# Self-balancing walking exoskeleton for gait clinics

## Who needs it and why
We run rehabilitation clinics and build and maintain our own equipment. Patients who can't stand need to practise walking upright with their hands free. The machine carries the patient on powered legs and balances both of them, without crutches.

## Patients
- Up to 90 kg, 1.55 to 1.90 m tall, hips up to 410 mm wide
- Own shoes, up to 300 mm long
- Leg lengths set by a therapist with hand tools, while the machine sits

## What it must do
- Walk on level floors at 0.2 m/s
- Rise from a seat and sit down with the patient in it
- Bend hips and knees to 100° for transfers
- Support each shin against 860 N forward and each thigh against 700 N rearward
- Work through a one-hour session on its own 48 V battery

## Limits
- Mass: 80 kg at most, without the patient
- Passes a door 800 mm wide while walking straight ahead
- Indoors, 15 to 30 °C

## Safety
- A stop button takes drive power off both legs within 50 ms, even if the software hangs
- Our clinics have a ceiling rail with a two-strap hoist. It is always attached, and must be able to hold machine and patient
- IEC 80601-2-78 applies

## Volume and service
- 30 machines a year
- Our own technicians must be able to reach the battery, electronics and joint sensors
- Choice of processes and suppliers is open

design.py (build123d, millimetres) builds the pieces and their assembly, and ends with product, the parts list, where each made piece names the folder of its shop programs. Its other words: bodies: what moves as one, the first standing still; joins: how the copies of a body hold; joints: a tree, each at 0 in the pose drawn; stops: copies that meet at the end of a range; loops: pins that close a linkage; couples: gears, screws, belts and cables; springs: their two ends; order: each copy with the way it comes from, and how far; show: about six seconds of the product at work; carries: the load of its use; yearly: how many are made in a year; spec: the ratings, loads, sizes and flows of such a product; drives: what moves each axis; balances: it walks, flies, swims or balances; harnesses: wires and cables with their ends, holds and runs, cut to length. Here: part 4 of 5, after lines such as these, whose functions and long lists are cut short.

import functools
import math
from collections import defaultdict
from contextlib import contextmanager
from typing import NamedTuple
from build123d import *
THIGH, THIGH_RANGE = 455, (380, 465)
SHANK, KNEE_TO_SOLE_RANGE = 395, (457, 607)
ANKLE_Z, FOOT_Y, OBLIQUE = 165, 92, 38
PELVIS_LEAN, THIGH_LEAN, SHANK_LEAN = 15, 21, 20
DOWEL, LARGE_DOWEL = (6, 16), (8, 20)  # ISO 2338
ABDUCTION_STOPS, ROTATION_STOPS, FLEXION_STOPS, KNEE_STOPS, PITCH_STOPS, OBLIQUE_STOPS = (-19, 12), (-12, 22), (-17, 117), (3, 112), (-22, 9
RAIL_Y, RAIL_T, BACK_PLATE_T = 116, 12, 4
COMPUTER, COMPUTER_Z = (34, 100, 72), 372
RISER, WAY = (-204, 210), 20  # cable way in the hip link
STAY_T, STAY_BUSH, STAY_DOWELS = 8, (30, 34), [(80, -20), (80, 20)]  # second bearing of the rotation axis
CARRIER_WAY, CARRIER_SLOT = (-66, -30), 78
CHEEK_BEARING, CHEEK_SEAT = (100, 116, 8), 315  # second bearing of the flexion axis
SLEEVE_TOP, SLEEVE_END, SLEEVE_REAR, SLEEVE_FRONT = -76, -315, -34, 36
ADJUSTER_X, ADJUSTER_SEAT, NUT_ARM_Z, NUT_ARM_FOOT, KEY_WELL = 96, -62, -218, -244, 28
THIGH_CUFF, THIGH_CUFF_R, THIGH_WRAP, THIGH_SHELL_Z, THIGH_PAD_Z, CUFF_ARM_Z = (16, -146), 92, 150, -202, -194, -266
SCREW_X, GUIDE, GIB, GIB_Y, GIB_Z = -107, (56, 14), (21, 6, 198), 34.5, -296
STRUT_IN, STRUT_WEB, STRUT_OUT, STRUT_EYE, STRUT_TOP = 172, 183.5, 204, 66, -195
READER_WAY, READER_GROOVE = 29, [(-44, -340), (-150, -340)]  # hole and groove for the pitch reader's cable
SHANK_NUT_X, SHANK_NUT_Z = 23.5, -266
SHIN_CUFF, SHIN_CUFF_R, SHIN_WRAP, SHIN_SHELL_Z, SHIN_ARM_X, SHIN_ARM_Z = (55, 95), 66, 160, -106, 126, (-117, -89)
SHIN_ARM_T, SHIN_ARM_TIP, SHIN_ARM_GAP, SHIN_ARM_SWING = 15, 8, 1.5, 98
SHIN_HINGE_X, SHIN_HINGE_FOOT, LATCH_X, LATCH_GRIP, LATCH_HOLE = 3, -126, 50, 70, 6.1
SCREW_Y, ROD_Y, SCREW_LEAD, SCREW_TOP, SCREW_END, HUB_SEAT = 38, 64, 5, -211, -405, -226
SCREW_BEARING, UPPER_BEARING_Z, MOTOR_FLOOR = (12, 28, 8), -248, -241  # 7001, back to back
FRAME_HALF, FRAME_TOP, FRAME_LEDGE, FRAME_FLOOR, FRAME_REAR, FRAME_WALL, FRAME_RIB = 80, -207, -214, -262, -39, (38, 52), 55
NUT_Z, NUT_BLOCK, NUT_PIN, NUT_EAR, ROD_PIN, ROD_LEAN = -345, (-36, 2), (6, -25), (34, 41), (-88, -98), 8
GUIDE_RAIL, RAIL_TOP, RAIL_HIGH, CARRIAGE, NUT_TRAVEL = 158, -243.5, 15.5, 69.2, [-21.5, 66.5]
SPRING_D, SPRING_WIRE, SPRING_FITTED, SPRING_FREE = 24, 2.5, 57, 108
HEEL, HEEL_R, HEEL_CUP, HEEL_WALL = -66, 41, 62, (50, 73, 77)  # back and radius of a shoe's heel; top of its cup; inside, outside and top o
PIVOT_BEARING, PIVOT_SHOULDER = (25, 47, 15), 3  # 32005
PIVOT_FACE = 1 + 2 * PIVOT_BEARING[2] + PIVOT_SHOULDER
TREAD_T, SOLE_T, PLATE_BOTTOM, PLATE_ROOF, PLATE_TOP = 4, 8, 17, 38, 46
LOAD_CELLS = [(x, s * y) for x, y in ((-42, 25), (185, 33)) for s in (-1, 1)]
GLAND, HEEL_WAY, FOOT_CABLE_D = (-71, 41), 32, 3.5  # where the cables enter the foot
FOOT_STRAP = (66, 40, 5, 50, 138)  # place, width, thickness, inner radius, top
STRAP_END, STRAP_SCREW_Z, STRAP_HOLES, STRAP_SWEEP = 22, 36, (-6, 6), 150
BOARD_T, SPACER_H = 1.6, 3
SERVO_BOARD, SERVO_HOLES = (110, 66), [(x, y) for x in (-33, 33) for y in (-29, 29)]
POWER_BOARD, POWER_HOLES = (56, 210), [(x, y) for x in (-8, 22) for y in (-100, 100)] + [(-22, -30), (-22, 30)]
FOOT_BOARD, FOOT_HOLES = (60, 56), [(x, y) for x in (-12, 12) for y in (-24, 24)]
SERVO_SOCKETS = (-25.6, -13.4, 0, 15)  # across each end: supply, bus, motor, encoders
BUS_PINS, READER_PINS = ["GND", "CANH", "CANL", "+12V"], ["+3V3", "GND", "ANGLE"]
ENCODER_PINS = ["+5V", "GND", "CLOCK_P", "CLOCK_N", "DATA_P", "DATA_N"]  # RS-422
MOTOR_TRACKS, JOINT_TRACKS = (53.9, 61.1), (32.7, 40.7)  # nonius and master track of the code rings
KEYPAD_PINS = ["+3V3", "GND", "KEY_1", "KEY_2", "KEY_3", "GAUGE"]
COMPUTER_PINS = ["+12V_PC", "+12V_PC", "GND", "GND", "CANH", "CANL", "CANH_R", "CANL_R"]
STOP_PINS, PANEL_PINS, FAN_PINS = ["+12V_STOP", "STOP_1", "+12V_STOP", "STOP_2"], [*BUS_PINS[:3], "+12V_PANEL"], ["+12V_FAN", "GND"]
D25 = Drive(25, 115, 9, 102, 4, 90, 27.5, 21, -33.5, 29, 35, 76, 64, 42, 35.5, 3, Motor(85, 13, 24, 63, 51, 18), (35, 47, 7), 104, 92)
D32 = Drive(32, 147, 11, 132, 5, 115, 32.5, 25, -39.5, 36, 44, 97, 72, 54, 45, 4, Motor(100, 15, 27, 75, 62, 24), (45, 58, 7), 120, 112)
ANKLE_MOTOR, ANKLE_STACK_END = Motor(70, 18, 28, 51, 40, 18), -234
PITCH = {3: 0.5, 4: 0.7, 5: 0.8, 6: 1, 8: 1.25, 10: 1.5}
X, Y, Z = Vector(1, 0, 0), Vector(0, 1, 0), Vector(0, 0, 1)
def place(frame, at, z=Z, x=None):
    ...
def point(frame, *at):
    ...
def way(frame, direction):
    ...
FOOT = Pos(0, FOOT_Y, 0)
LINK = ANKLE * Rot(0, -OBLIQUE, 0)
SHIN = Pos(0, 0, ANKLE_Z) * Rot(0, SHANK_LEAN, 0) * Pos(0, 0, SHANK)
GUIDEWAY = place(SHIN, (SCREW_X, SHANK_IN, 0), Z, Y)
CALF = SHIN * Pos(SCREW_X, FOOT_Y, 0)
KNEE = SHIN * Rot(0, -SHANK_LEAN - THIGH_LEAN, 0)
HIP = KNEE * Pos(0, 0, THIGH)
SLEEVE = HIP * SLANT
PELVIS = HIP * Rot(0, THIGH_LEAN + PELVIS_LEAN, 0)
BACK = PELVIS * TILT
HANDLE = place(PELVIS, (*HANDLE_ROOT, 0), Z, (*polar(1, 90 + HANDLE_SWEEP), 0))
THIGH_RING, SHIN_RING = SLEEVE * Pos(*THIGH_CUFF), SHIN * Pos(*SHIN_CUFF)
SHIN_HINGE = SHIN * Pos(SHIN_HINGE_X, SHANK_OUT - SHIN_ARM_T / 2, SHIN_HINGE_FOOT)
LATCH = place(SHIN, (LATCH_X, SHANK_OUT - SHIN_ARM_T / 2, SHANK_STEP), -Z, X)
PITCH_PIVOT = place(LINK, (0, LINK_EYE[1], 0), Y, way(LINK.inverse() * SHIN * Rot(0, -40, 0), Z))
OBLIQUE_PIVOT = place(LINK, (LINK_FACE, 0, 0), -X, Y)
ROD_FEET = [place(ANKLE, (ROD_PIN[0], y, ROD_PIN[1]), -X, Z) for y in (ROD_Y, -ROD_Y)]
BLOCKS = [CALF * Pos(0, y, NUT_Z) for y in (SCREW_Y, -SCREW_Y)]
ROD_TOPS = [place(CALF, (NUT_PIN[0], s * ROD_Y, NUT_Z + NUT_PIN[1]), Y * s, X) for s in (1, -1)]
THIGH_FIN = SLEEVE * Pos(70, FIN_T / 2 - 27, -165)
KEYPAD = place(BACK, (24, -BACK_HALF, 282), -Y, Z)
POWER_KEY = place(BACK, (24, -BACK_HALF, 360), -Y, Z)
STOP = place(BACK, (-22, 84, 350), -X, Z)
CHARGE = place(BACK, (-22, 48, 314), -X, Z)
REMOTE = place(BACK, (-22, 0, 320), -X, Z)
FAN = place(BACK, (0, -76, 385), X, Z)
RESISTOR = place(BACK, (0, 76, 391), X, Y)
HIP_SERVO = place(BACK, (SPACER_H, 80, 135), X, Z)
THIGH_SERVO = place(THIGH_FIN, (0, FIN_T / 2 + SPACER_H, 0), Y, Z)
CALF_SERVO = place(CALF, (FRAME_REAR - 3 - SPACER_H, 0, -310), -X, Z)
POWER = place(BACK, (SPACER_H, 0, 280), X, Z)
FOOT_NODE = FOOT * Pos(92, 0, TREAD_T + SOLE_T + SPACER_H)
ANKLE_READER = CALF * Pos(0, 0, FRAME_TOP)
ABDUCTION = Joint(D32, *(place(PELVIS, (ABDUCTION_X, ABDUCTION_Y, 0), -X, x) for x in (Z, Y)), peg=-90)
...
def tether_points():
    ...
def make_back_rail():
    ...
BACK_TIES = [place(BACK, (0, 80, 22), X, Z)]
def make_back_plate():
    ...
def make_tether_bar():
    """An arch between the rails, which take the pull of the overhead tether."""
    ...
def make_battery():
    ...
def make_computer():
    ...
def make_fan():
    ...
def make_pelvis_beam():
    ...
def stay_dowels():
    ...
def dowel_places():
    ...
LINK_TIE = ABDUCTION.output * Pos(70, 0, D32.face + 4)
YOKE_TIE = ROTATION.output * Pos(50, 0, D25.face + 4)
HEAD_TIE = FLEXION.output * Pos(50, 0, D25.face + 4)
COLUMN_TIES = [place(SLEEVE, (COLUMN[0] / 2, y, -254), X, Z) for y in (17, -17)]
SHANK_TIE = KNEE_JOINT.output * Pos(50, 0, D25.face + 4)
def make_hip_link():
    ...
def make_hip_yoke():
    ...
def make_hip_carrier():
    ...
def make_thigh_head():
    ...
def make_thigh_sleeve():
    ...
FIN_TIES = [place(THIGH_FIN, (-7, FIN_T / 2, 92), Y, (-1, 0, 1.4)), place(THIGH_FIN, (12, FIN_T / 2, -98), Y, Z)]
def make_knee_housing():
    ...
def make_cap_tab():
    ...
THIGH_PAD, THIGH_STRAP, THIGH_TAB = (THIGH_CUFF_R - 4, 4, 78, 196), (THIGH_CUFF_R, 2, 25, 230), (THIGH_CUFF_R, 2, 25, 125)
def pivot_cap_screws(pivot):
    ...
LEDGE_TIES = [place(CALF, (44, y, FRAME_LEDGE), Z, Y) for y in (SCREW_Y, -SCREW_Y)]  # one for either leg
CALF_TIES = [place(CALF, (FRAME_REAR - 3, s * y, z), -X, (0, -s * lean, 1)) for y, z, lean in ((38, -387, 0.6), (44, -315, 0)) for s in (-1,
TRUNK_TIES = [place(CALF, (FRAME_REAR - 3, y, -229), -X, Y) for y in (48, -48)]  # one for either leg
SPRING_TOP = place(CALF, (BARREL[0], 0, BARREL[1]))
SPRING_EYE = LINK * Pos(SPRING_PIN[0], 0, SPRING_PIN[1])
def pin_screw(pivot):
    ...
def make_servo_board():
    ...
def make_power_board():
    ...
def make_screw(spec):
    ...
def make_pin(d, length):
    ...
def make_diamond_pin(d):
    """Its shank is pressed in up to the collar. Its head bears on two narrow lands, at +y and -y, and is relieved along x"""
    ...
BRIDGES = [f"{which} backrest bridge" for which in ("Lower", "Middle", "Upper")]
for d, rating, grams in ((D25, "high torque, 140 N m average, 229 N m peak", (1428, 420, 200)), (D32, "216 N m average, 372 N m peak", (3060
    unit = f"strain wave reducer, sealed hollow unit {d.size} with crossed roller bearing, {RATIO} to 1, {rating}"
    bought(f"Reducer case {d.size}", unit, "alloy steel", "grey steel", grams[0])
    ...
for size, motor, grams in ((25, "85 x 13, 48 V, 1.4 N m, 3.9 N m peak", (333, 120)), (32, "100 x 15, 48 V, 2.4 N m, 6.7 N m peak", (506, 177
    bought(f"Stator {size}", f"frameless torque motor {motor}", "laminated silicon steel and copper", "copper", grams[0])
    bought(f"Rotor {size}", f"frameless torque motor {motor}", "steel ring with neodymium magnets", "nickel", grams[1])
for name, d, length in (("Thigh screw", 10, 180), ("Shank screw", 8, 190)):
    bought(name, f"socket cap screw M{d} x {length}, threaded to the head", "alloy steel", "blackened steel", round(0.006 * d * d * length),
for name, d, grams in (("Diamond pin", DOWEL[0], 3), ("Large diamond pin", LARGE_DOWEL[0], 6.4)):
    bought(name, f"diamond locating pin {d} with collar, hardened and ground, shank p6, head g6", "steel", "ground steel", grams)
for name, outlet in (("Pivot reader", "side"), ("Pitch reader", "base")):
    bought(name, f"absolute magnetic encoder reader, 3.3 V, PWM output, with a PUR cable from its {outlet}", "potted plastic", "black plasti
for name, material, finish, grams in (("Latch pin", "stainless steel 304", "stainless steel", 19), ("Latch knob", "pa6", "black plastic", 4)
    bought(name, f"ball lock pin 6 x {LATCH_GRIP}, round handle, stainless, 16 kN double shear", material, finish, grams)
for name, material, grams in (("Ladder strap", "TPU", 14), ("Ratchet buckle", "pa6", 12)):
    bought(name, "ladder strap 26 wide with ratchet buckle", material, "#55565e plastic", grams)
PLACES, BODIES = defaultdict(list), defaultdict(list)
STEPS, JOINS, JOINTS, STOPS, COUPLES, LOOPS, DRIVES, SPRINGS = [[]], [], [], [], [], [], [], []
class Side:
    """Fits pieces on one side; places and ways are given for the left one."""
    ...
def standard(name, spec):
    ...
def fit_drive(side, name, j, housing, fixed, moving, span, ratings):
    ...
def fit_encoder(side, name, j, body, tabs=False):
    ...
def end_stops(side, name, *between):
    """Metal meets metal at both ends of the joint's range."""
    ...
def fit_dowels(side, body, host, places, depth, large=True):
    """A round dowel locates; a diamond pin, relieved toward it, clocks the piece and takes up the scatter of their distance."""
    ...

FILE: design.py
def fit_hip(side):
    tube = fit_drive(side, "hip abduction", ABDUCTION, "Pelvis beam-1", "pelvis", "hip link", list(ABDUCTION_STOPS), (200, 350, 63))
    fit_encoder(side, "hip abduction", ABDUCTION, "pelvis")
    link = side.put("Hip link", "hip link", PELVIS, -X, 100, (tube, "glue"))
    side.fasten(output_screws(ABDUCTION), "hip link")
    fit_dowels(side, "hip link", link, dowel_places(), 10)
    fit_dowels(side, "hip link", link, stay_dowels(), 12)
    yoke = side.put("Hip yoke", "hip link", PELVIS, Z)
    side.fasten(YOKE_SCREWS, "hip link")
    with side.group("hip carrier", way(PELVIS, -Z), 130):
        carrier, flexed = side.put("Hip carrier", "carrier", PELVIS), THIGH_LEAN + PELVIS_LEAN
        JOINS.append([fit_drive(side, "hip rotation", ROTATION, carrier, "carrier", "hip link", list(ROTATION_STOPS), (125, 180, 90)), yoke, "glue"])
        JOINTS[-2] |= {"on": side.body("hip link"), "moves": side.body("carrier")}  # here the output stands and the case turns
        COUPLES[-1]["ratio"] *= -1
        fit_encoder(side, "hip rotation", ROTATION, "carrier")
        tube = fit_drive(side, "hip flexion", FLEXION, carrier, "carrier", "thigh", [a - flexed for a in FLEXION_STOPS], (140, 220, 90))
    side.fasten(output_screws(ROTATION), "hip link")
    side.copies |= {"link": link, "yoke": yoke, "head": side.put("Thigh head", "thigh", HIP, -Y, 110, (tube, "glue"))}
    side.fasten(output_screws(FLEXION), "thigh", 10)
    fit_dowels(side, "thigh", side.copies["head"], CHEEK_DOWELS, 10.5)
    with side.group("thigh cheek", Y, 30):
        cheek, seat = side.put("Thigh cheek", "thigh", HIP), place(HIP, (0, CHEEK_SEAT, 0), Y)
        outer, inner = side.step([side.copy("Cheek bearing outer ring", "thigh", seat), side.copy("Cheek bearing inner ring", "carrier", seat)], Y, 20)
    JOINS.extend([[outer, cheek, "press"], [inner, carrier, "glue"]])
    side.fasten(CHEEK_SCREWS, "thigh")
    fit_encoder(side, "hip flexion", FLEXION, "carrier")
    stop = side.put("Hip stop", "carrier", HIP_STOP, Z, 25)
    side.fasten(HIP_STOP_SCREWS, "carrier")
    end_stops(side, "hip abduction", link, side.copies["hip abduction stop"])
    end_stops(side, "hip rotation", side.copies["hip rotation stop"], yoke)
    end_stops(side, "hip flexion", side.copies["head"], stop)


def seated(side):
    """The lengths are set while the robot sits."""
    return {side.body("hip flexion"): 90 - THIGH_LEAN, side.body("knee"): THIGH_LEAN + SHANK_LEAN - 90}


def fit_shin_arm(side):
    """With its pin drawn, the arm swings out and lets the patient's shin in."""
    with side.group("shank", -Y, 50):
        shank = side.put("Shank", "shank", SHIN)
        arm = side.put("Shin arm", "shin arm", SHIN, X, 80)
        side.put(standard("Hinge pin", "ISO2338 6x50"), "shank", SHIN_HINGE, Z, 70, (shank, "press"))
        pin, _ = side.step([side.copy(piece, "shin latch", LATCH) for piece in ("Latch pin", "Latch knob")], way(LATCH, Z), 90)
    drawn = side.joint("shin latch", "slide", "shank", "shin latch", LATCH, Z, range=[0, 2 * LATCH_GRIP], comes_out=True, holds_by=[pin, shank])  # by its balls
    side.joint("shin arm", "hinge", "shank", "shin arm", SHIN_HINGE * Pos(0, 0, 23), Z, range=[0, SHIN_ARM_SWING], after={drawn: LATCH_GRIP}, holds_by=[pin, arm])
    end_stops(side, "shin arm", arm, shank)
    return shank


def fit_thigh(side):
    side.put("Thigh sleeve", "thigh", SLEEVE, -Z)
    side.fasten(SLEEVE_SCREWS, "thigh")
    with side.group("lower thigh", way(SLEEVE, X), 140):
        housing = side.put("Knee housing", "lower thigh", KNEE)
        bent = THIGH_LEAN + SHANK_LEAN
        tube = fit_drive(side, "knee", KNEE_JOINT, housing, "lower thigh", "shank", sorted(bent - a for a in KNEE_STOPS), (140, 220, 90))
        fit_encoder(side, "knee", KNEE_JOINT, "lower thigh", tabs=True)
        column = side.put("Thigh column", "lower thigh", SLEEVE, Z)
        side.fasten(TENON_SCREWS, "lower thigh")
        arm = side.put("Nut arm", "lower thigh", SLEEVE, X)
        side.fasten(NUT_ARM_SCREWS, "lower thigh")
    with side.group("thigh lid", way(SLEEVE, X), 120):
        lid = side.put("Thigh lid", "thigh", SLEEVE)
        with side.group("thigh servo", way(SLEEVE, X), 30):
            fin = side.put("Thigh fin", "thigh", THIGH_FIN)
            servo = side.board("Servo board", "thigh", THIGH_SERVO, SERVO_HOLES)
        side.fasten(FIN_SCREWS, "thigh")
    side.fasten(THIGH_LID_SCREWS, "thigh")
    seat = SLEEVE * Pos(ADJUSTER_X, 0, ADJUSTER_SEAT)
    side.put(standard("Lock nut M10", "ISO7040 M10"), "thigh screw", place(SLEEVE, (ADJUSTER_X, 0, SLEEVE_TOP - 0.05), -Z, X), X, 30)  # set with high-strength threadlocker: it is the screw's thrust collar
    screw = side.put("Thigh screw", "thigh screw", seat, Z, 186)
    span = [length - THIGH for length in THIGH_RANGE]
    slide = side.joint("thigh length", "slide", "thigh", "lower thigh", SLEEVE * Pos(0, 0, -250), -Z, range=span, after=seated(side))
    COUPLES.append({"follows": slide, "drive": side.joint("thigh screw", "hinge", "thigh", "thigh screw", seat, Z, False, range=[v * 360 / PITCH[10] for v in span], holds_by=[screw, arm], after=seated(side)), "ratio": PITCH[10] / 360, "between": [arm, screw]})
    STOPS.append({"joint": slide, "at": span[1], "between": [arm, lid]})
    side.copies |= {"thigh servo": servo, "fin": fin, "column": column, "lid": lid, "shank": fit_shin_arm(side)}
    JOINS.append([side.copies["shank"], tube, "glue"])
    side.fasten(output_screws(KNEE_JOINT), "shank", 10)
    end_stops(side, "knee", side.copies["shank"], side.copies["knee stop"])


def fit_actuator(side, which, block, frame):
    axis, screw_body, nut_body = block * Pos(0, 0, -NUT_Z), f"{which} ball screw", f"{which} nut"

    def press_bearing(z, origin):
        outer, inner = side.step([side.copy(f"Screw bearing {part} ring", body, axis * Pos(0, 0, z)) for part, body in (("outer", "lower shank"), ("inner", screw_body))], way(axis, origin), 50)
        JOINS.append([outer, frame, "press"])
        return inner

    lower = press_bearing(FRAME_FLOOR, -Z)  # a tube through the empty upper seat backs its inner ring while the screw goes in
    with side.group(f"{which} screw", way(axis, -Z), 220):
        side.copies[f"{which} block"] = side.put(f"{'Left' if (which == 'outer') == (side is LEFT) else 'Right'} nut block", nut_body, block)
        side.put("Carriage", nut_body, block, X, 20)
        for pair in carriage_screws(block):
            side.fasten(pair, nut_body)
        screw, nut = side.step([side.copy("Ball screw", screw_body, axis), side.copy("Ball nut", nut_body, block)], way(axis, Z), 100)
        side.fasten(nut_screws(block), nut_body)
    upper = press_bearing(UPPER_BEARING_Z, Z)  # by both rings at once, with the screw's end on the anvil
    JOINS.extend([inner, screw, "press"] for inner in (lower, upper))
    for lift in (0, 6):  # the second nut locks the preload
        side.put(standard("Bearing nut", "ISO4035 M12x1"), screw_body, axis * Pos(0, 0, UPPER_BEARING_Z + SCREW_BEARING[2] + lift), Z, 45)
    side.put("Parallel key", screw_body, axis, X, 8)
    stack = axis * Pos(0, 0, ANKLE_STACK_END)
    stator = side.put("Stator ankle", "lower shank", stack, Z, 45, (frame, "glue"))
    hub = side.put("Ankle rotor hub", screw_body, axis, Z, 45, (screw, "glue"))
    rotor = side.put("Rotor ankle", screw_body, stack, Z, 45, (hub, "glue"))
    side.put("Screw encoder magnet", screw_body, axis * Pos(0, 0, SCREW_TOP), Z, 15, (screw, "glue"))
    slide = side.joint(nut_body, "slide", "lower shank", nut_body, block, Z, range=NUT_TRAVEL)
    COUPLES.append({"follows": side.joint(screw_body, "hinge", "lower shank", screw_body, block, Z, False), "drive": slide, "ratio": -360 / SCREW_LEAD, "between": [screw, nut], "unit": True})
    side.copies[f"{which} stator"] = stator
    return [stator, rotor]


def fit_pivot_bearings(side, pivot, housing, fixed, reader):
    width = PIVOT_BEARING[2]
    for where in (place(pivot, (0, 0, 1 + width), -Z), pivot * Pos(0, 0, 1 + width + PIVOT_SHOULDER)):
        cup, _ = side.step([side.copy("Bearing cup", fixed, where), side.copy("Bearing cone", "ankle link", where)], way(where, Z), 30)
        JOINS.append([cup, housing, "press"])
        if way(where, Z).dot(way(pivot, Z)) < 0:
            side.put("Pivot spacer", "ankle link", pivot * Pos(0, 0, 1 + width), Z, 30)
    return side.put(reader, fixed, pivot, Z, 20, (housing, "glue"))


def close_pivot(side, pivot, fixed):
    washer = side.put("Pivot washer", "ankle link", pivot, Z, 20)
    side.fasten(pin_screw(pivot), "ankle link")
    side.put("Pivot encoder ring", "ankle link", pivot * Pos(0, 0, 36), Z, 20, (washer, "glue"))
    side.put("Pivot cap", fixed, pivot, Z, 20)
    side.fasten(pivot_cap_screws(pivot), fixed)


def rod_eye(pin, other):
    along = (pin.position - other.position).normalized()
    return place(Location(), pin.position, along, way(pin, Z).cross(along))


def fit_upper_rod_end(side, which, top, foot):
    body, nut, eye = f"{which} rod", f"{which} nut", rod_eye(top, foot)
    with side.group(f"{body} end", way(eye, -Z), 60):
        side.step([side.copy("Rod end", body, eye), side.copy("Rod end ball", nut, top * Rot(90, 0, 0))])
        for z, origin in ((-8, -Z), (6, Z)):
            side.put("Rod end spacer", nut, top * Pos(0, 0, z), origin, 5)
    side.put(standard("Rod pin", "ISO2338 8x26"), nut, top * Pos(0, 0, -12), Z, 30, (side.copies[f"{which} block"], "press"))
    side.joint(body, "ball", nut, body, eye, Z, range=[-30, 30])


def fit_rod(side, which, top, foot):
    body, eye = f"{which} rod", rod_eye(foot, top)
    with side.group(body, way(eye, Z), 30):
        side.put("Push rod", body, place(Location(), (top.position + foot.position) / 2, way(eye, -Z)))
        for end in (rod_eye(top, foot), eye):
            side.put(standard("Jam nut", "ISO4035 M8"), body, end * Pos(0, 0, -40), Z, 30)
        side.step([side.copy("Rod end", body, eye), side.copy("Rod end ball", "foot", foot * Rot(90, 0, 0))], way(eye, Z), 30)
    LOOPS.append({"between": [side.body(body), side.body("foot")], "type": "ball", "at": side.vector(foot.position), "axis": side.vector(way(foot, Z))})


def fit_foot(side):
    with side.group("heel", way(OBLIQUE_PIVOT, Z), 40):
        reader = fit_pivot_bearings(side, OBLIQUE_PIVOT, heel := side.put("Heel bracket", "foot", FOOT), "foot", "Pivot reader")
        gland = side.put("Cable gland", "foot", FOOT * Pos(GLAND[0], -GLAND[1], HEEL_CUP), Z, 10)
    close_pivot(side, OBLIQUE_PIVOT, "foot")
    for rod in zip(("outer", "inner"), ROD_TOPS, ROD_FEET):
        fit_rod(side, *rod)
    with side.group("footplate", -Z, 60):
        plate = side.put("Footplate", "foot", FOOT)
        fit_dowels(side, "foot", plate, HEEL_DOWELS if side is LEFT else HEEL_DOWELS[::-1], 8, large=False)  # both feet have the same plate
        side.fasten(OVERLOAD_SCREWS, "foot")
        with side.group("foot strap", Z, 40):
            outward = FOOT if side.name == "left" else FOOT * Pos(2 * FOOT_STRAP[0], 0, 0) * Rot(0, 0, 180)
            strap = side.put("Foot strap", "foot", outward)
            _, buckle = side.step([side.copy(piece, "foot", outward) for piece in ("Ladder strap", "Ratchet buckle")], Z, 80)  # the ladder pulls out of the buckle to free the foot
            JOINS.append([buckle, strap, "sew"])
        side.step([side.copy("Strap clamp", "foot", place(FOOT, (FOOT_STRAP[0], s * FOOT_STRAP[3], STRAP_SCREW_Z), Y * -s, X)) for s in (1, -1)], Z, 22)
        side.fasten(FOOT_STRAP_SCREWS, "foot")
    side.fasten(HEEL_SCREWS, "foot", 20)
    for pin, out in zip(ROD_FEET, (Y, -Y)):
        side.step([side.copy("Rod end spacer", "foot", pin * Pos(0, 0, -8))], out, 20)
        side.put("Rod end spacer", "foot", pin * Pos(0, 0, 6), Z, 10)
        side.copies["rod screw"] = side.put("Rod screw", "foot", rod_screw(pin), Z, 42)
    with side.group("sole", -Z, 40):
        sole = side.put("Sole", "foot", FOOT)
        cells = side.step([side.copy("Load cell", "foot", FOOT * Pos(x, y, TREAD_T + SOLE_T)) for x, y in LOAD_CELLS], Z, 20)
        side.fasten(CELL_SOLE_SCREWS, "foot")
        board = side.board("Foot board", "foot", FOOT_NODE, FOOT_HOLES, 10)
        side.put("Tread", "foot", FOOT, -Z, 10, (sole, "glue"))
    side.fasten(CELL_TOP_SCREWS, "foot")
    side.copies |= {"footplate": plate, "heel": heel, "cells": cells, "foot board": board, "oblique reader": reader, "sole": sole, "gland": gland}


def fit_spring(side, link):
    run = (SPRING_TOP.position - SPRING_EYE.position).normalized()
    barrel, eye = (place(Location(), p.position, run, Y.cross(run)) for p in (SPRING_TOP, SPRING_EYE))
    with side.group("spring", way(CALF, (-1, 0, 0.1)), 130):
        side.put("Spring fork", "lower shank", CALF)
        side.put("Spring barrel", "spring barrel", barrel, Y, 40)
        side.put("Pull rod", "pull rod", eye, -Z, 100)
        side.put("Spring seat", "spring barrel", barrel * Pos(0, 0, 4), Z, 90)
        spring = side.put("Ankle spring", "spring barrel", barrel * Pos(0, 0, 7.5), Z, 90)
        side.put("Spring seat", "pull rod", place(barrel, (0, 0, 11 + SPRING_FITTED), -Z), -Z, 30)
        side.put(standard("Lock nut M6", "ISO7040 M6"), "pull rod", barrel * Pos(0, 0, 11 + SPRING_FITTED), Z, 20)
    side.fasten(FORK_SCREWS, "lower shank")
    side.put("Spring pin", "ankle link", place(SPRING_EYE, (0, 11, 0), -Y), Z, 30, (link, "press"))
    side.joint("spring barrel", "hinge", "lower shank", "spring barrel", barrel, Y, range=[-1.5, 12.5])
    side.joint("pull rod", "slide", "spring barrel", "pull rod", barrel, Z, range=[-4, 50])
    LOOPS.append({"between": [side.body("pull rod"), side.body("ankle link")], "at": side.vector(eye.position), "axis": [0, 1, 0]})
    SPRINGS.append({"copy": spring, "from": [side.body("spring barrel"), side.vector(point(barrel, 0, 0, 7.5))], "to": [side.body("pull rod"), side.vector(point(barrel, 0, 0, 7.5 + SPRING_FITTED))]})

def fit_shank(side):
    for y, turn in ((GIB_Y, 0), (-GIB_Y, 180)):
        side.put("Gib", "shank", GUIDEWAY * Pos(0, y, GIB_Z) * Rot(turn, 0, 0), -X, 20)
    side.fasten(GIB_SCREWS, "shank")
    with side.group("lower shank", way(SHIN, -Z), 240):
        frame = side.put("Calf frame", "lower shank", CALF)
        side.step([side.copy("Guide rail", "lower shank", block * Pos(0, 0, -NUT_Z)) for block in BLOCKS], way(CALF, -Z), GUIDE_RAIL)
        side.fasten(GUIDE_RAIL_SCREWS, "lower shank")
        motors = [fit_actuator(side, which, block, frame) for which, block in zip(("outer", "inner"), BLOCKS)]
        for rod in zip(("outer", "inner"), ROD_TOPS, ROD_FEET):
            fit_upper_rod_end(side, *rod)
        encoders = side.put("Ankle encoder board", "lower shank", ANKLE_READER, Z, 20)
        side.fasten(ANKLE_BOARD_SCREWS, "lower shank")
        with side.group("strut", Y, 40):
            strut = side.put("Shank strut", "lower shank", SHIN)
            reader = fit_pivot_bearings(side, PITCH_PIVOT, strut, "lower shank", "Pitch reader")
            with side.group("tongue", Y, 40):
                side.put("Tongue", "lower shank", GUIDEWAY)
                nut = side.put("Shank nut", "lower shank", GUIDEWAY, X, 20)
                side.fasten(SHANK_NUT_SCREWS, "lower shank")
            side.fasten(TONGUE_SCREWS, "lower shank")
        side.fasten(FRAME_SCREWS, "lower shank")
        with side.group("ankle link", -Y, 50):
            link = side.put("Ankle link", "ankle link", LINK)
            for pivot in (OBLIQUE_PIVOT, PITCH_PIVOT):
                side.put("Pivot pin", "ankle link", pivot, -Z, 60, (link, "press"))
        close_pivot(side, PITCH_PIVOT, "lower shank")
        fit_spring(side, link)
        plate = side.put("Calf plate", "lower shank", CALF, -X, 30)
        side.fasten(CALF_PLATE_SCREWS, "lower shank")
        servo = side.board("Servo board", "lower shank", CALF_SERVO, SERVO_HOLES)
        fit_foot(side)
    seat = place(GUIDEWAY, (SHANK_NUT_X, 0, 8 - SHANK), -Z)
    with side.group("shank screw", way(SHIN, -Z), 210):
        side.put("Thrust block", "shank", GUIDEWAY)
        screw = side.put("Shank screw", "shank screw", seat, Z, 196)
        side.put(standard("Lock nut M8", "ISO7040 M8"), "shank screw", GUIDEWAY * Pos(SHANK_NUT_X, 0, 16.05 - SHANK), Z, 200)
    side.fasten(THRUST_SCREWS, "shank")
    span = [length - (SHANK + ANKLE_Z - PLATE_TOP) for length in KNEE_TO_SOLE_RANGE]
    slide = side.joint("shank length", "slide", "shank", "lower shank", GUIDEWAY * Pos(7, 0, -300), -Z, range=span, after=seated(side))
    turns = side.joint("shank screw", "hinge", "shank", "shank screw", seat, Z, False, range=sorted(-v * 360 / PITCH[8] for v in span), holds_by=[screw, nut], after=seated(side))
    COUPLES.append({"follows": slide, "drive": turns, "ratio": -PITCH[8] / 360, "between": [nut, screw]})
    pitch = side.joint("ankle pitch", "hinge", "lower shank", "ankle link", PITCH_PIVOT * Pos(0, 0, 17), Z, range=[a + SHANK_LEAN for a in PITCH_STOPS])
    oblique = side.joint("ankle oblique", "hinge", "ankle link", "foot", OBLIQUE_PIVOT * Pos(0, 0, 17), Z, range=list(OBLIQUE_STOPS))
    end_stops(side, "ankle pitch", link, strut)  # in every corner of the travel these four stops meet before nuts and carriages reach the ends of screws and rails
    end_stops(side, "ankle oblique", side.copies["heel"], link)
    DRIVES.append({"joint": pitch, "by": motors[0], "with": oblique, "rated": 180, "peak": 190, "speed": 130})
    DRIVES.append({"joint": oblique, "by": motors[1], "with": pitch, "rated": 80, "peak": 90, "speed": 150})
    side.copies |= {"calf plate": plate, "calf servo": servo, "ankle encoders": encoders, "pitch reader": reader, "strut": strut, "frame": frame}


def fit_back(left, right):
    for side in (left, right):
        fit_dowels(side, "pelvis", "Pelvis beam-1", RAIL_DOWELS, 10)
        side.copies["rail"] = side.put("Back rail", "pelvis", BACK * Pos(0, RAIL_Y + RAIL_T / 2, 0), Y, 80)
        side.fasten(RAIL_SCREWS, "pelvis")
    left.put("Back plate", "pelvis", BACK, Z, 450)
    left.fasten(PLATE_SCREWS.both, "pelvis")
    for piece, where, origin, fixing in (("Tether bar", BACK, X, TETHER_SCREWS), ("Battery", BACK, X, BATTERY_SCREWS), ("Computer", BACK * Pos(0, 0, COMPUTER_Z), X, COMPUTER_SCREWS), ("Fan", FAN, Z, FAN_SCREWS),
                                         ("Brake resistor", RESISTOR, Z, RESISTOR_SCREWS)):
        left.put(piece, "pelvis", where, origin, 90)
        left.fasten(fixing, "pelvis")
    left.fasten(BAR_SCREWS.both, "pelvis")
    left.board("Power board", "pelvis", POWER, POWER_HOLES)
    for side in (left, right):
        side.copies["hip servo"] = side.board("Servo board", "pelvis", HIP_SERVO, SERVO_HOLES)


def fit_back_shells(left):
    with left.group("back shell", way(BACK, -X), 150):
        shell = left.put("Back shell", "pelvis", PELVIS)
        left.put("Keypad", "pelvis", KEYPAD, Z, 20, (shell, "glue"))
        left.put("Power key", "pelvis", POWER_KEY, Z, 40, (shell, "glue"))
        left.put("Stop button", "pelvis", STOP, Z, 50)
        left.put("Stop button nut", "pelvis", STOP * Pos(0, 0, -7), -Z, 40)
        left.put("Charge socket", "pelvis", CHARGE, -Z, 40)
        left.put("Charge socket nut", "pelvis", CHARGE, Z, 20)
        left.put("Operator panel", "pelvis", REMOTE, Z, 20)
        left.fasten(REMOTE_SCREWS, "pelvis")
    left.fasten(SHELL_SCREWS, "pelvis")
    left.put("Back hood", "pelvis", PELVIS, (-1, 0, 0.05), 120)
    left.fasten(HOOD_SCREWS, "pelvis")
    for where in tether_points():
        left.put("Tether eye", "pelvis", where, Z, 30)
    left.put("Pelvis cover", "pelvis", PELVIS, -X, 190)
    left.fasten(HUMP_SCREWS, "pelvis")
    with left.group("backrest", way(BACK, X), 120):
        rest = left.put("Backrest", "pelvis", PELVIS)
        for bridge in BRIDGES:
            left.put(bridge, "pelvis", PELVIS, -X, 40, (rest, "glue"))
    left.fasten(BACKREST_SCREWS, "pelvis", 100)
    for side in SIDES:
        with side.group("handle", Y, 40):
            side.put("Handle base", "pelvis", PELVIS)
            side.put("Handle", "pelvis", HANDLE, X, 20)
            side.fasten(GRIP_SCREWS, "pelvis")
        side.fasten(HANDLE_SCREWS, "pelvis")


def fit_covers(side):
    for piece, body, where, origin, travel, fixing in (
            ("Abduction cap", "pelvis", ABDUCTION.housing, -Z, 40, PELVIS_CAP_SCREWS), ("Link lid", "hip link", ABDUCTION.output, Z, 20, LINK_LID_SCREWS), ("Yoke cap", "hip link", PELVIS, Z, 30, YOKE_CAP_SCREWS),
            ("Carrier lid", "carrier", ROTATION.housing, -Z, 20, CARRIER_LID_SCREWS), ("Hip cap", "carrier", PELVIS, Y, 30, HIP_CAP_SCREWS), ("Hip cover", "carrier", PELVIS, -Y, 20, HIP_COVER_SCREWS),
            ("Thigh cover", "thigh", SLEEVE, X, 100, THIGH_COVER_SCREWS), ("Knee cap", "lower thigh", KNEE_JOINT.housing, -Z, 30, KNEE_CAP_SCREWS),
            ("Knee cover", "shank", SHIN, -Y, 20, KNEE_COVER_SCREWS), ("Calf cover", "lower shank", CALF, Z, 230, CALF_COVER_SCREWS),
            ("Cuff arm", "thigh", SLEEVE, -X, 60, CUFF_ARM_SCREWS), ("Thigh shell", "thigh", THIGH_RING, X, 60, CUFF_SCREWS)):
        side.copies[piece] = side.put(piece, body, where, origin, travel)
        side.fasten(fixing, body, 20 * (fixing is CALF_COVER_SCREWS))
    with side.group("hip stay", way(STAY, -Z), 30):
        stay = side.put("Hip stay", "hip link", STAY)
        side.put("Stay bush", "hip link", STAY * Pos(0, 0, -STAY_T), Z, 15, (stay, "press"))
    side.fasten(STAY_SCREWS, "hip link")
    # Liners, pad, straps and bands hold and close by hook and loop, and open for the patient
    shell = side.copies["Thigh shell"]
    side.put("Thigh liner", "thigh", THIGH_RING * Pos(0, 0, THIGH_SHELL_Z) * Rot(0, 0, 180), -X, 70, (shell, "glue"))
    with side.group("thigh pad", way(THIGH_RING, X), 100):
        cushion = side.put("Thigh pad", "thigh", THIGH_RING * Pos(0, 0, THIGH_PAD_Z))
        straps = [side.put("Thigh strap", "thigh", THIGH_RING * Pos(0, 0, THIGH_PAD_Z + s * (THIGH_PAD[2] - THIGH_STRAP[2]) / 2) * Rot(0, 0, 40), X, 100, (cushion, "sew")) for s in (1, -1)]
        straps.append(side.put("Thigh tab", "thigh", THIGH_RING * Pos(0, 0, THIGH_PAD_Z) * Rot(0, 0, -95), X, 20, (cushion, "sew")))
    JOINS.extend([strap, shell, "glue"] for strap in straps)
    with side.group("shin cuff", way(SHIN, Z), 130):
        shell = side.put("Shin shell", "shin arm", SHIN_RING)
        side.put("Shin liner", "shin arm", SHIN_RING * Pos(0, 0, SHIN_SHELL_Z), -X, 70, (shell, "glue"))
        for z, origin in ((-60, Z), (-150, -Z)):
            side.put("Shin band", "shin arm", SHIN_RING * Pos(0, 0, z) * Rot(0, 0, 180), origin, 70, (shell, "glue"))
    side.fasten(SHIN_PAD_SCREWS, "shin arm")


LEFT, RIGHT = SIDES = Side("left"), Side("right")
LEFT.put("Pelvis beam", "pelvis", PELVIS)
fit_back(*SIDES)
for leg in SIDES:
    fit_hip(leg)
    fit_thigh(leg)
    fit_shank(leg)
for leg in SIDES:
    fit_covers(leg)
fit_back_shells(LEFT)


# Wiring
# 48 V: battery, 30 A -> power board (a 25 A fuse; a 10 A fuse and two switches for each leg, each a parallel pair) -> hip, thigh and calf servo boards in turn: 3 A in walking, 10 A in rising, 15 A peak.
# Brake resistor: a 5 A fuse, two switches in series and a thermal fuse of its own.
# Charging: socket, 54.6 V and 3 A -> power board (a 5 A fuse and a diode) -> battery. The power key starts and stops the 12 V.
# 12 V: power board, 3 A -> computer (a 2 A fuse), fan, operator panel and stop contacts (0.5 A each); 1 A for each leg, not switched -> the controllers and encoders of its servo boards, and its foot board.
# 5 V and 3.3 V are made on the boards that need them.
# Motors, 9 A and 15 A peak, and their encoders: abduction and rotation on the hip board, flexion and knee on the thigh board, both ball screws on the calf board.
# The pitch reader goes to the calf board; load cells and the oblique reader go to the foot board. Each leg has a CAN FD bus to the computer, ended by 120 ohms at its port and on the foot board.
# CAN and the encoders' clock and data are differential. Along the legs each pair is a screened twisted cable, whose screen a solder sleeve joins to GND behind the upper plug; the short links in the back are twisted.
# Either contact of the stop button cuts both legs' 48 V within 10 ms; without it, the servo boards short the windings.
SCREENED_PAIR, READER_CABLE = {"kind": "2x0.08 screened twisted pair, FEP robot cable", "d": 2}, {"kind": "3x0.08 PUR cable", "d": 2.2}
POWER_WIRES = [("GND", "AWG16 silicone black", 10), ("+48V", "AWG16 silicone red", 10)]
MOTOR_WIRES = [(phase, f"1 mm2 PTFE {colour}", 9) for phase, colour in zip("UVW", ("yellow", "green", "blue"))]
HARNESSES = []
FREE = {  # cut list: the free length of each run, in the order in which they are laid
    "left leg supply": [48], "left leg bus": [65], "right leg supply": [58], "right leg bus": [60], "battery": [108], "charge socket": [110], "computer": [37],
    "fan": [55], "brake resistor": [110], "stop button": [95], "operator panel": [115], "keypad": [120], "power key": [115],
    "left hip": [105, 125, 140, 58, 60, 49, 60, 49, 55, 70, 65, 70, 65, 90, 205, 175, 165, 115, 165, 55, 44, 37, 34, 50],
    "left knee": [41, 45, 36, 54, 215, 45, 56, 205, 165, 330, 140, 90, 80], "left pitch reader": [38, 90, 92, 100], "left foot": [65, 195, 125, 90],
    "right hip": [105, 110, 140, 58, 60, 49, 60, 49, 55, 70, 65, 70, 65, 90, 205, 180, 168, 115, 165, 65, 55, 50, 34, 46],
    "right knee": [57, 50, 36, 45, 215, 45, 56, 205, 165, 330, 140, 36, 48], "right pitch reader": [38, 90, 92, 65], "right foot": [38, 195, 125, 90],
    **{f"{side.name} {name}": lengths for side in SIDES for name, lengths in (("ankle drive A", [70, 140]), ("ankle drive B", [120, 125, 190, 110]), ("oblique reader", [155, 90]))},
    **{f"{side.name} load cell {k}": [length] for side in SIDES for k, length in enumerate((90, 90, 50, 50), 1)},
    **{f"{side.name} {name} motor": [length] for side in SIDES for name, length in (("hip abduction", 39), ("hip rotation", 33), ("hip flexion", 33), ("knee", 33))},
}


def signals(nets, size="AWG28", amps=0.05):
    colours = iter(("white", "blue", "yellow", "green"))
    return [(net, f"{size} PTFE {'red' if net[0] == '+' else 'black' if net == 'GND' else next(colours)}", amps) for net in nets]


BUS_WIRES = signals(BUS_PINS, "AWG26", 0.6)


class Loom:
    """A harness on one side. Boards and the calf are alike on both sides: a y that is taken from them changes its sign on the right."""

    def __init__(self, side, name, after):
        self.side, self.hand, self.ends, self.holds, self.runs, self.wires, self.cables = side, -1 if side.name == "right" else 1, {}, {}, [], [], []
        HARNESSES.append({"name": name, "after": after, "ends": self.ends, "holds": self.holds, "runs": self.runs, "wires": self.wires, "cables": self.cables})
        self.name = name

    def plug(self, key, board, ref, **more):
        self.ends[key] = {"board": self.side.copies.get(board, board), "ref": ref, "keyed": "label", **more}
        return key

    def end(self, key, on, by, where, **more):
        """The wires leave along z, side by side along x."""
        self.ends[key] = {"on": self.side.copies.get(on, on), "by": by, "at": self.side.vector(where.position), "out": self.side.vector(way(where, Z)), "row": self.side.vector(way(where, X)), **more}
        return key

    def hold(self, key, on, where, lift, by="tie"):
        on = self.side.copies.get(on, on)
        self.holds[key] = {**{"tie": {"tie": on}, "grip": {"by": on}}.get(by, {"by": by, "on": on}), "at": self.side.vector(point(where, 0, 0, lift)), "along": self.side.vector(way(where, X))}
        return key

    def run(self, start, *via, **more):
        """Points on the way, and last its end."""
        self.runs.append({"via": [start, FREE[self.name][len(self.runs)], *[self.side.vector(p) for p in via[:-1]], via[-1]], **more})

    def connect(self, a, b, wires, names=("{}", "{}"), cable=SCREENED_PAIR):
        """cable: that of each differential pair, or a reader's, which holds all its wires."""
        cores, count = [], 3 if cable is READER_CABLE else 2
        for pin, (net, size, amps) in enumerate(wires, 1):
            nets = ">".join(dict.fromkeys(net if net in ("GND", "+3V3", "+5V") else name.format(net) for name in names))
            if cable is READER_CABLE or cable and net.startswith(("CAN", "CLOCK", "DATA")):
                cores.append([nets, str(pin), str(pin), size.split()[-1], amps])
            else:
                self.wires.append([nets, f"{a}.{pin}", f"{b}.{pin}", size, amps])
        self.cables += [{**cable, "from": a, "to": b, "cores": cores[k:k + count]} for k in range(0, len(cores), count)]

    def servo(self, board, axis, hold, trunk=True, lead=lambda y: ()):
        """The plugs at one end of a servo board."""
        sockets = list(zip(("power", "bus", "motor", "encoder"), range(1, 5) if axis == "A" else range(5, 9), SERVO_SOCKETS))
        for what, k, y in sockets[0 if trunk else 2:]:
            self.run(self.plug(f"{board} {what} {axis}", f"{board} servo", f"J{k}"), *lead(y * self.hand), hold)

    def trunk(self, above, below):
        self.connect(f"{above} power B", f"{below} power A", POWER_WIRES)
        self.connect(f"{above} bus B", f"{below} bus A", BUS_WIRES)

    def drive(self, name, j, board, axis, from_bore):
        """The tie on a drive's encoder board, and the branches from there to the encoders and to the plug on the stator's leads."""
        d, top = j.drive, place(j.housing, (0, 0, j.drive.tail - BOARD_T), -Z, X)
        x, coils, socket = d.board / 2 - 23, (d.motor.od + d.motor.gap) / 4, d.board / 2 - 20
        tie = self.hold(f"{name} tie", f"{name} encoder", top * Pos(x, 0, 0), 4.2)
        pair = top * Rot(0, 0, -110 * self.hand) * Pos(21, 0, 3.2)
        leads = Loom(self.side, f"{self.side.name} {name} motor", self.side.copies[f"{name} encoder"])
        leads.end("stator", f"{name} stator", "lead", place(j.housing, (-coils, 0, d.tail + 2.5), -Z, Y), pitch=2.2)
        leads.run("stator", point(top, 5 - coils, -6 * self.hand, 5), leads.end("plug", f"{name} encoder", "MR30", place(pair, (0, 0, 0), -Y * self.hand, X)))
        leads.connect("plug", "stator", MOTOR_WIRES, ["{}_" + axis] * 2)
        motor = self.end(f"{name} motor", f"{name} encoder", "MR30", place(pair, (0, 0, 0), Y * self.hand, X), mates=f"{leads.name}.plug")
        ways = ([(x + 11, -7), (x + 4, -22), (16, -28)], [(x + 11, 8), (x + 4, socket - 6)]) if from_bore else ([(x - 9, -9), (15, -24)], [(x - 9, 9), (22, socket - 8)])
        self.run(tie, *[point(top, u, v * self.hand, 4.5) for u, v in ways[0]], motor)
        self.run(tie, *[point(top, u, v * self.hand, 4.5) for u, v in ways[1]], self.plug(f"{name} encoders", f"{name} encoder", "J1"))
        self.connect(f"{board} motor {axis}", motor, MOTOR_WIRES, ["{}_" + axis] * 2)
        self.connect(f"{board} encoder {axis}", f"{name} encoders", signals(ENCODER_PINS), ("{}_" + axis, "{}"))
        return tie


def through(j):
    """From the encoder board to the output."""
    d = j.drive
    return [point(j.housing, 12, 0, d.tail - 5), point(j.housing, -2, 0, d.tail + 12), point(j.output, -2, 0, d.face - 10), point(j.output, 12, 0, d.face + 7.5)]


def wire_hip(side):
    loom = Loom(side, f"{side.name} hip", f"@{side.name} shank")
    back = loom.hold("back tie", "Back plate-1", BACK_TIES[0], 4.4)
    rail = loom.hold("rail tie", "rail", place(BACK, (43, RAIL_Y, 140), -Y, Z), 2.6)
    loom.servo("hip", "A", rail, False, lambda y: [point(HIP_SERVO, 74, y, 16), point(BACK, 36, 100, 185)])
    loom.run(rail, point(BACK, 30, 98, 80), back, cover="ties")
    loom.servo("hip", "B", back)
    abduction, rotation, flexion = loom.drive("hip abduction", ABDUCTION, "hip", "A", False), loom.drive("hip rotation", ROTATION, "hip", "B", True), loom.drive("hip flexion", FLEXION, "thigh", "A", True)
    loom.run(back, point(PELVIS, -165, 85, 75), abduction)
    loom.run(abduction, *through(ABDUCTION), loom.hold("link tie", "link", LINK_TIE, 3.8))
    loom.run("link tie", *[point(PELVIS, *p) for p in ((-250, 198, 0), (-232, RISER[1], 0), (*RISER, 14), (*RISER, 46))], loom.hold("yoke tie", "yoke", YOKE_TIE, 3.8))
    loom.run("yoke tie", *reversed(through(ROTATION)), rotation)
    loom.run(rotation, point(ROTATION.housing, 72, 0, D25.tail - 8), point(PELVIS, CARRIER_WAY[0], 316, CARRIER_WAY[1]), point(FLEXION.housing, 58, 0, D25.tail - 7), flexion)
    loom.run(flexion, *through(FLEXION), loom.hold("head", "head", HEAD_TIE, 3.8))
    loom.run("head", point(FLEXION.output, 72, 0, D25.face + 4), loom.hold("fin tie", "fin", FIN_TIES[0], 3.8))
    loom.servo("thigh", "A", "fin tie")
    loom.trunk("hip", "thigh")


def wire_knee(side):
    loom = Loom(side, f"{side.name} knee", f"@{side.name} shank screw")
    loom.servo("thigh", "B", loom.hold("fin tie", "fin", FIN_TIES[1], 3.8))
    loop = [(82, -18, -285), (87, 2, -298), (93, 21, -275), (81, 24, -238), (56, 20, -218), (33, 17, -236)]  # slack for the thigh's length
    loom.run("fin tie", *[point(SLEEVE, *p) for p in loop], loom.hold("window", "column", COLUMN_TIES[0], 3.8))
    knee = loom.drive("knee", KNEE_JOINT, "thigh", "B", False)
    loom.run("window", point(SLEEVE, 18, 17, -281), point(SLEEVE, 0, 17, -315), point(SLEEVE, 0, 16, -390), point(KNEE, 0, 272, 50), point(KNEE, 0, KNEE_END + 4, 44), knee, cover="ties")
    loom.run(knee, *through(KNEE_JOINT), loom.hold("shank tie", "shank", SHANK_TIE, 3))
    loop = [(-2, 196, -82), (-22, 195, -106), (-44, 168, -114), (-58, 120, -120), (-63, 78, -146), (-63, 78, -188), (-63, 104, -208)]  # slack for the shank's length
    loom.run("shank tie", *[point(SHIN, *p) for p in loop], loom.hold("ledge tie", "frame", LEDGE_TIES[0], 3.4), cover="braid")
    loom.run("ledge tie", *[point(CALF, *p) for p in ((36, 66, -209), (0, 76, -209), (-30, 74, -218))], loom.hold("calf tie", "calf plate", TRUNK_TIES[0], 3))
    loom.run("calf tie", loom.plug("calf power A", "calf servo", "J1"))
    loom.run("calf tie", loom.plug("calf bus A", "calf servo", "J2"))
    loom.trunk("thigh", "calf")


def wire_calf(side):
    for axis, s, motor, encoder, sensor in (("A", 1, "J3", "J4", "J1"), ("B", -1, "J7", "J8", "J2")):
        loom = Loom(side, f"{side.name} ankle drive {axis}", side.copies["calf servo"])
        s *= loom.hand
        stator = loom.end("stator", f"{'outer' if s > 0 else 'inner'} stator", "lead", place(CALF, (2.5 - ANKLE_MOTOR.od / 2, s * SCREW_Y, FRAME_LEDGE + 2), -X, Y), pitch=2.2)
        for start, spots, end, low in ((stator, [(-44, SCREW_Y, -215)], loom.plug("motor", "calf servo", motor), -391),
                                       (loom.plug("sensor", "ankle encoders", sensor), [(2, 68, -202), (-18, 70, -205), (-40, 60, -215), (-53, 44, -228)], loom.plug("encoder", "calf servo", encoder), -384)):
            over = [point(CALF, x, s * y, z) for x, y, z in spots]
            if axis == "A":
                loom.run(start, *over, end)
            else:
                loom.run(start, *over, loom.hold("tie", "calf plate", CALF_TIES[2 + (s > 0)], 2.8))
                loom.run("tie", point(CALF, -50, s * 44, -367), point(CALF, -54, s * 28, low), end)
        loom.connect("motor", stator, MOTOR_WIRES, ["{}_" + axis] * 2)
        loom.connect("encoder", "sensor", signals(ENCODER_PINS), ("{}_" + axis, "{}_" + sensor))


def under_footplate(loom, s, socket, *lead):
    roof = loom.hold("roof", "footplate", place(FOOT, (6, 30 * s, PLATE_ROOF), -Z, X), 1.5, "tape")
    loom.run(*lead, point(FOOT, LOAD_CELLS[0][0], 43.5 * s, 25), roof)
    loom.run(roof, loom.plug("foot", "foot board", socket, fitted_in_place=True))


def wire_foot(side):
    loom = Loom(side, f"{side.name} pitch reader", side.copies["pitch reader"])  # potted into the strut's groove
    loom.end("reader", "pitch reader", "lead", place(PITCH_PIVOT, (READER_WAY, 0, PIVOT_FACE), -Z, Y))
    loom.run("reader", point(PITCH_PIVOT, READER_WAY, 0, 18), point(PITCH_PIVOT, READER_WAY + 8, 0, 12), loom.hold("eye", "strut", place(PITCH_PIVOT, (48, 0, 15), -Z, X), 1.4, "glue"))
    loom.run("eye", point(SHIN, -48, STRUT_IN + 2, READER_GROOVE[0][1]), loom.hold("groove", "strut", place(SHIN, (SCREW_X, STRUT_IN + 4, READER_GROOVE[0][1]), -Y, X), 1.4, "glue"))
    loom.run("groove", point(CALF, -42, 81, READER_GROOVE[0][1]), point(CALF, -50, 64, -352), loom.hold("plate", "calf plate", place(CALF, (FRAME_REAR - 3, 48, -368), -X, (0, 1, 2)), 1.4, "tape"))
    loom.run("plate", point(CALF, -50, 11 - 26 * loom.hand, -386), loom.plug("servo", "calf servo", "J9", fitted_in_place=True))
    loom.holds["plate"]["after"] = loom.ends["servo"]["after"] = side.copies["calf servo"]
    loom.connect("servo", "reader", signals(READER_PINS), cable=READER_CABLE)

    loom = Loom(side, f"{side.name} oblique reader", side.copies["rod screw"])
    loom.end("reader", "oblique reader", "lead", place(OBLIQUE_PIVOT, (READER_WAY, 7, 36.5), Y, X))
    under_footplate(loom, 1, "J2", "reader", point(OBLIQUE_PIVOT, READER_WAY, 28, 36.5), point(FOOT, -94, HEEL_WAY, 32), point(FOOT, -76, HEEL_WAY + 1, 29))
    loom.connect("foot", "reader", signals(READER_PINS), cable=READER_CABLE)

    loom = Loom(side, f"{side.name} foot", side.copies["rod screw"])
    loom.run(loom.plug("servo", "calf servo", "J6"), loom.hold("tie", "calf plate", CALF_TIES[0], 2))
    loom.run("tie", point(FOOT, -135, -52, 180), point(FOOT, -84, -47, 125), loom.hold("gland", "gland", place(FOOT, (GLAND[0], -GLAND[1], HEEL_CUP + 9), X, Z), 0, "grip"), cover="sleeve")
    under_footplate(loom, -1, "J1", "gland", point(FOOT, GLAND[0], -GLAND[1], 42), point(FOOT, -62, -42, 27))
    loom.connect("servo", "foot", signals(BUS_PINS, "AWG26", 0.1))

    for k, (cell, (x, y)) in enumerate(zip(side.copies["cells"], LOAD_CELLS), 1):
        loom, inward = Loom(side, f"{side.name} load cell {k}", side.copies["foot board"]), 1 if x < 0 else -1
        n = LOAD_CELLS.index((x, y * loom.hand)) + 1
        loom.run(loom.end("cell", cell, "lead", place(FOOT, (x + 16 * inward, y, 21), X * inward, Y), pitch=1), loom.plug("foot", "foot board", f"J{n + 2}"))
        loom.connect("foot", "cell", signals(["+2V5", f"P{n}", f"N{n}", "GND"]))

def wire_back():
    board, last = "Power board-1", RIGHT.copies["hip servo"]
    for side, power, bus, leg, can in ((LEFT, "J2", "J3", "_L", ""), (RIGHT, "J4", "J5", "_R", "_R")):
        for what, ref, socket, wires in (("supply", power, "J1", POWER_WIRES), ("bus", bus, "J2", BUS_WIRES)):
            loom = Loom(side, f"{side.name} leg {what}", last)
            loom.run(loom.plug("power", board, ref), loom.plug("servo", "hip servo", socket), **({"cover": "twisted"} if what == "bus" else {}))
            ending = {"+48V": leg, "+12V": leg, "CANH": can, "CANL": can}
            loom.connect("power", "servo", [(f"{net}{ending[net]}>{net}" if ending.get(net) else net, *wire) for net, *wire in wires], cable=None)
    for unit, ref, by, where, wires, spots in (
            ("Battery", "J1", "XT60", place(BACK, (9.2, 0, 203), Z, Y), [("GND", "AWG12 silicone black", 20), ("PACK", "AWG12 silicone red", 20)], [(44, 0, 255), (36, 0, 236)]),
            ("Charge socket", "J12", "solder", place(CHARGE, (0, 0, -15), -Z, Y), [("GND", "AWG20 silicone black", 3), ("CHARGE", "AWG20 silicone red", 3)], [(40, 78, 300), (42, 56, 312), (20, 48, 315)]),
            ("Computer", "J7", "JST GH 8", place(BACK, (14, 24, COMPUTER_Z - COMPUTER[2] / 2), -Z, Y), signals(COMPUTER_PINS, "AWG26", 0.65), []),
            ("Fan", "J9", "lead", place(BACK, (7, -70, 360), -Z, Y), signals(FAN_PINS, "AWG26", 0.13), []),
            ("Brake resistor", "J13", "lead", place(RESISTOR, (-8, -7, 8), -Y, X), [("DUMP", "AWG18 silicone blue", 5.8), ("BRAKE", "AWG18 silicone red", 5.8)], [(29, 68, 300), (16, 69, 325), (9, 67, 360)]),
            ("Stop button", "J6", "JST GH 4", place(STOP, (0, 0, -30), -Z, X), signals(STOP_PINS, "AWG26"), [(20, 60, 325), (42, 72, 345)]),
            ("Operator panel", "J8", "JST GH 4", place(REMOTE, (0, 0, -6), -Z, Y), signals(PANEL_PINS, "AWG26", 0.1), [(16, 34, 318), (38, 16, 318), (14, -6, 321)]),
            ("Keypad", "J10", "JST GH 6", place(KEYPAD, (0, 0, -6), -Z, X), signals(KEYPAD_PINS), [(22, -70, 324), (36, -76, 296), (24, -105, 282)]),
            ("Power key", "J11", "JST GH 2", place(POWER_KEY, (0, 0, -5), -Z, X), signals(["KEY_ON", "GND"]), [(22, -80, 330), (34, -76, 352), (24, -105, 360)])):
        loom = Loom(LEFT, unit.lower(), last)
        loom.run(loom.plug("power", board, ref), *[point(BACK, *p) for p in spots], loom.end("unit", f"{unit}-1", by, where, **({"pitch": 7.6} if by == "solder" else {"keyed": "label"})),
                 **({"cover": "twisted"} if unit in ("Computer", "Operator panel") else {}))
        loom.connect("power", "unit", wires, cable=None)


wire_back()
for leg in SIDES:
    for wire in (wire_hip, wire_knee, wire_calf, wire_foot):
        wire(leg)


def in_tree_order(joints, reached=("pelvis",)):
    ready = [j for j in joints if j["on"] in reached]
    return ready + in_tree_order([j for j in joints if j not in ready], [j["moves"] for j in ready]) if ready else []


def stride(swing, stance, lift):
    """One leg swings forward, bent and turned out, while the other pushes off. It walks with its legs spread by 3 degrees each, which keeps the calves 90 apart."""
    values = {f"{swing} hip flexion": 26 if lift else 8, f"{swing} knee": -36 if lift else 24, f"{swing} ankle pitch": 8 if lift else 26, f"{swing} hip abduction": -8 if lift else -3, f"{swing} hip rotation": 12 * lift, f"{swing} ankle oblique": 10 * lift,
              f"{stance} hip flexion": -8 if lift else -20, f"{stance} knee": 16 if lift else 22, f"{stance} ankle pitch": 8 if lift else 2, f"{stance} hip abduction": -3, f"{stance} hip rotation": -4 * lift, f"{stance} ankle oblique": 0}
    return {"move": values, "seconds": 1.2}


def copies(name, shape):
    return [where * shape for where in PLACES[name]]


if __name__ == "__main__":
    assembly = Compound(children=[
        *copies("Pelvis beam", make_pelvis_beam()),  # Pelvis beam
        *copies("Left back rail", make_back_rail()),  # Left back rail
        *copies("Screw ISO4762 M6x16", make_screw("ISO4762 M6x16")),  # Screw ISO4762 M6x16
        *copies("Right back rail", right_hand(make_back_rail())),  # Right back rail
        *copies("Back plate", make_back_plate()),  # Back plate
        *copies("Screw ISO7380 M5x14", make_screw("ISO7380 M5x14")),  # Screw ISO7380 M5x14
        *copies("Tether bar", make_tether_bar()),  # Tether bar
        *copies("Screw ISO7380 M6x16", make_screw("ISO7380 M6x16")),  # Screw ISO7380 M6x16
        *copies("Battery", make_battery()),  # Battery
        *copies("Screw ISO4762 M4x8", make_screw("ISO4762 M4x8")),  # Screw ISO4762 M4x8
        *copies("Computer", make_computer()),  # Computer
        *copies("Screw ISO4762 M3x8", make_screw("ISO4762 M3x8")),  # Screw ISO4762 M3x8
        *copies("Fan", make_fan()),  # Fan
        *copies("Screw ISO7380 M4x20", make_screw("ISO7380 M4x20")),  # Screw ISO7380 M4x20
        *copies("Board spacer", ring(3.2, 6, 0, SPACER_H)),  # Board spacer
        *copies("Power board", make_power_board()),  # Power board
        *copies("Screw ISO7380 M3x8", make_screw("ISO7380 M3x8")),  # Screw ISO7380 M3x8
        *copies("Servo board", make_servo_board()),  # Servo board
        *copies("Stator 32", make_stator(D32.motor)),  # Stator 32
        *copies("Reducer case 32", make_reducer_case(D32)),  # Reducer case 32
        *copies("Reducer output 32", make_reducer_output(D32)),  # Reducer output 32
        *copies("Wave generator 32", make_wave_generator(D32)),  # Wave generator 32
        *copies("Rotor shaft 32", make_rotor_shaft(D32)),  # Rotor shaft 32
        *copies("Screw ISO7380 M4x8", make_screw("ISO7380 M4x8")),  # Screw ISO7380 M4x8
        *copies("Rotor 32", make_rotor(D32.motor)),  # Rotor 32
        *copies("Motor encoder ring 32", make_code_ring(MOTOR_TRACKS, D32.motor.bore)),  # Motor encoder ring 32
        *copies("Tail bearing 32 outer ring", make_bearing_ring(D32.bearing, outer=True)),  # Tail bearing 32 outer ring
        *copies("Tail bearing 32 inner ring", make_bearing_ring(D32.bearing, outer=False)),  # Tail bearing 32 inner ring
        *copies("Cable tube 32", make_cable_tube(D32)),  # Cable tube 32
        *copies("Joint encoder ring 32", make_code_ring(JOINT_TRACKS, D32.bearing[0] + 0.05)),  # Joint encoder ring 32
        *copies("Encoder board 32", make_encoder_board(D32)),  # Encoder board 32
        *copies("Screw ISO7380 M3x6", make_screw("ISO7380 M3x6")),  # Screw ISO7380 M3x6
        *copies("Left hip link", make_hip_link()),  # Left hip link
        *copies("Screw ISO4762 M5x12", make_screw("ISO4762 M5x12")),  # Screw ISO4762 M5x12
        *copies("Dowel", make_pin(*DOWEL)),  # Dowel
        *copies("Diamond pin", make_diamond_pin(DOWEL[0])),  # Diamond pin
        *copies("Left hip yoke", make_hip_yoke()),  # Left hip yoke
        *copies("Screw ISO4762 M8x20", make_screw("ISO4762 M8x20")),  # Screw ISO4762 M8x20
        *copies("Left hip carrier", make_hip_carrier()),  # Left hip carrier
        *copies("Stator 25", make_stator(D25.motor)),  # Stator 25
        *copies("Reducer case 25", make_reducer_case(D25)),  # Reducer case 25
        *copies("Reducer output 25", make_reducer_output(D25)),  # Reducer output 25
        *copies("Wave generator 25", make_wave_generator(D25)),  # Wave generator 25
        *copies("Rotor shaft 25", make_rotor_shaft(D25)),  # Rotor shaft 25
        *copies("Rotor 25", make_rotor(D25.motor)),  # Rotor 25
        *copies("Motor encoder ring 25", make_code_ring(MOTOR_TRACKS, D25.motor.bore)),  # Motor encoder ring 25
        *copies("Tail bearing 25 outer ring", make_bearing_ring(D25.bearing, outer=True)),  # Tail bearing 25 outer ring
        *copies("Tail bearing 25 inner ring", make_bearing_ring(D25.bearing, outer=False)),  # Tail bearing 25 inner ring
        *copies("Cable tube 25", make_cable_tube(D25)),  # Cable tube 25
        *copies("Joint encoder ring 25", make_code_ring(JOINT_TRACKS, D25.bearing[0] + 0.05)),  # Joint encoder ring 25
        *copies("Screw ISO4762 M4x16", make_screw("ISO4762 M4x16")),  # Screw ISO4762 M4x16
        *copies("Encoder board 25", make_encoder_board(D25)),  # Encoder board 25
        *copies("Screw ISO4762 M4x10", make_screw("ISO4762 M4x10")),  # Screw ISO4762 M4x10
        *copies("Left thigh head", make_thigh_head()),  # Left thigh head
        *copies("Thigh sleeve", make_thigh_sleeve()),  # Thigh sleeve
        *copies("Screw ISO10642 M6x20", make_screw("ISO10642 M6x20")),  # Screw ISO10642 M6x20
        *copies("Left knee housing", make_knee_housing()),  # Left knee housing
        *copies("Cap tab", make_cap_tab()),  # Cap tab
        *copies("Screw ISO7380 M3x10", make_screw("ISO7380 M3x10")),  # Screw ISO7380 M3x10
        *copies("Screw ISO10642 M5x16", make_screw("ISO10642 M5x16")),  # Screw ISO10642 M5x16
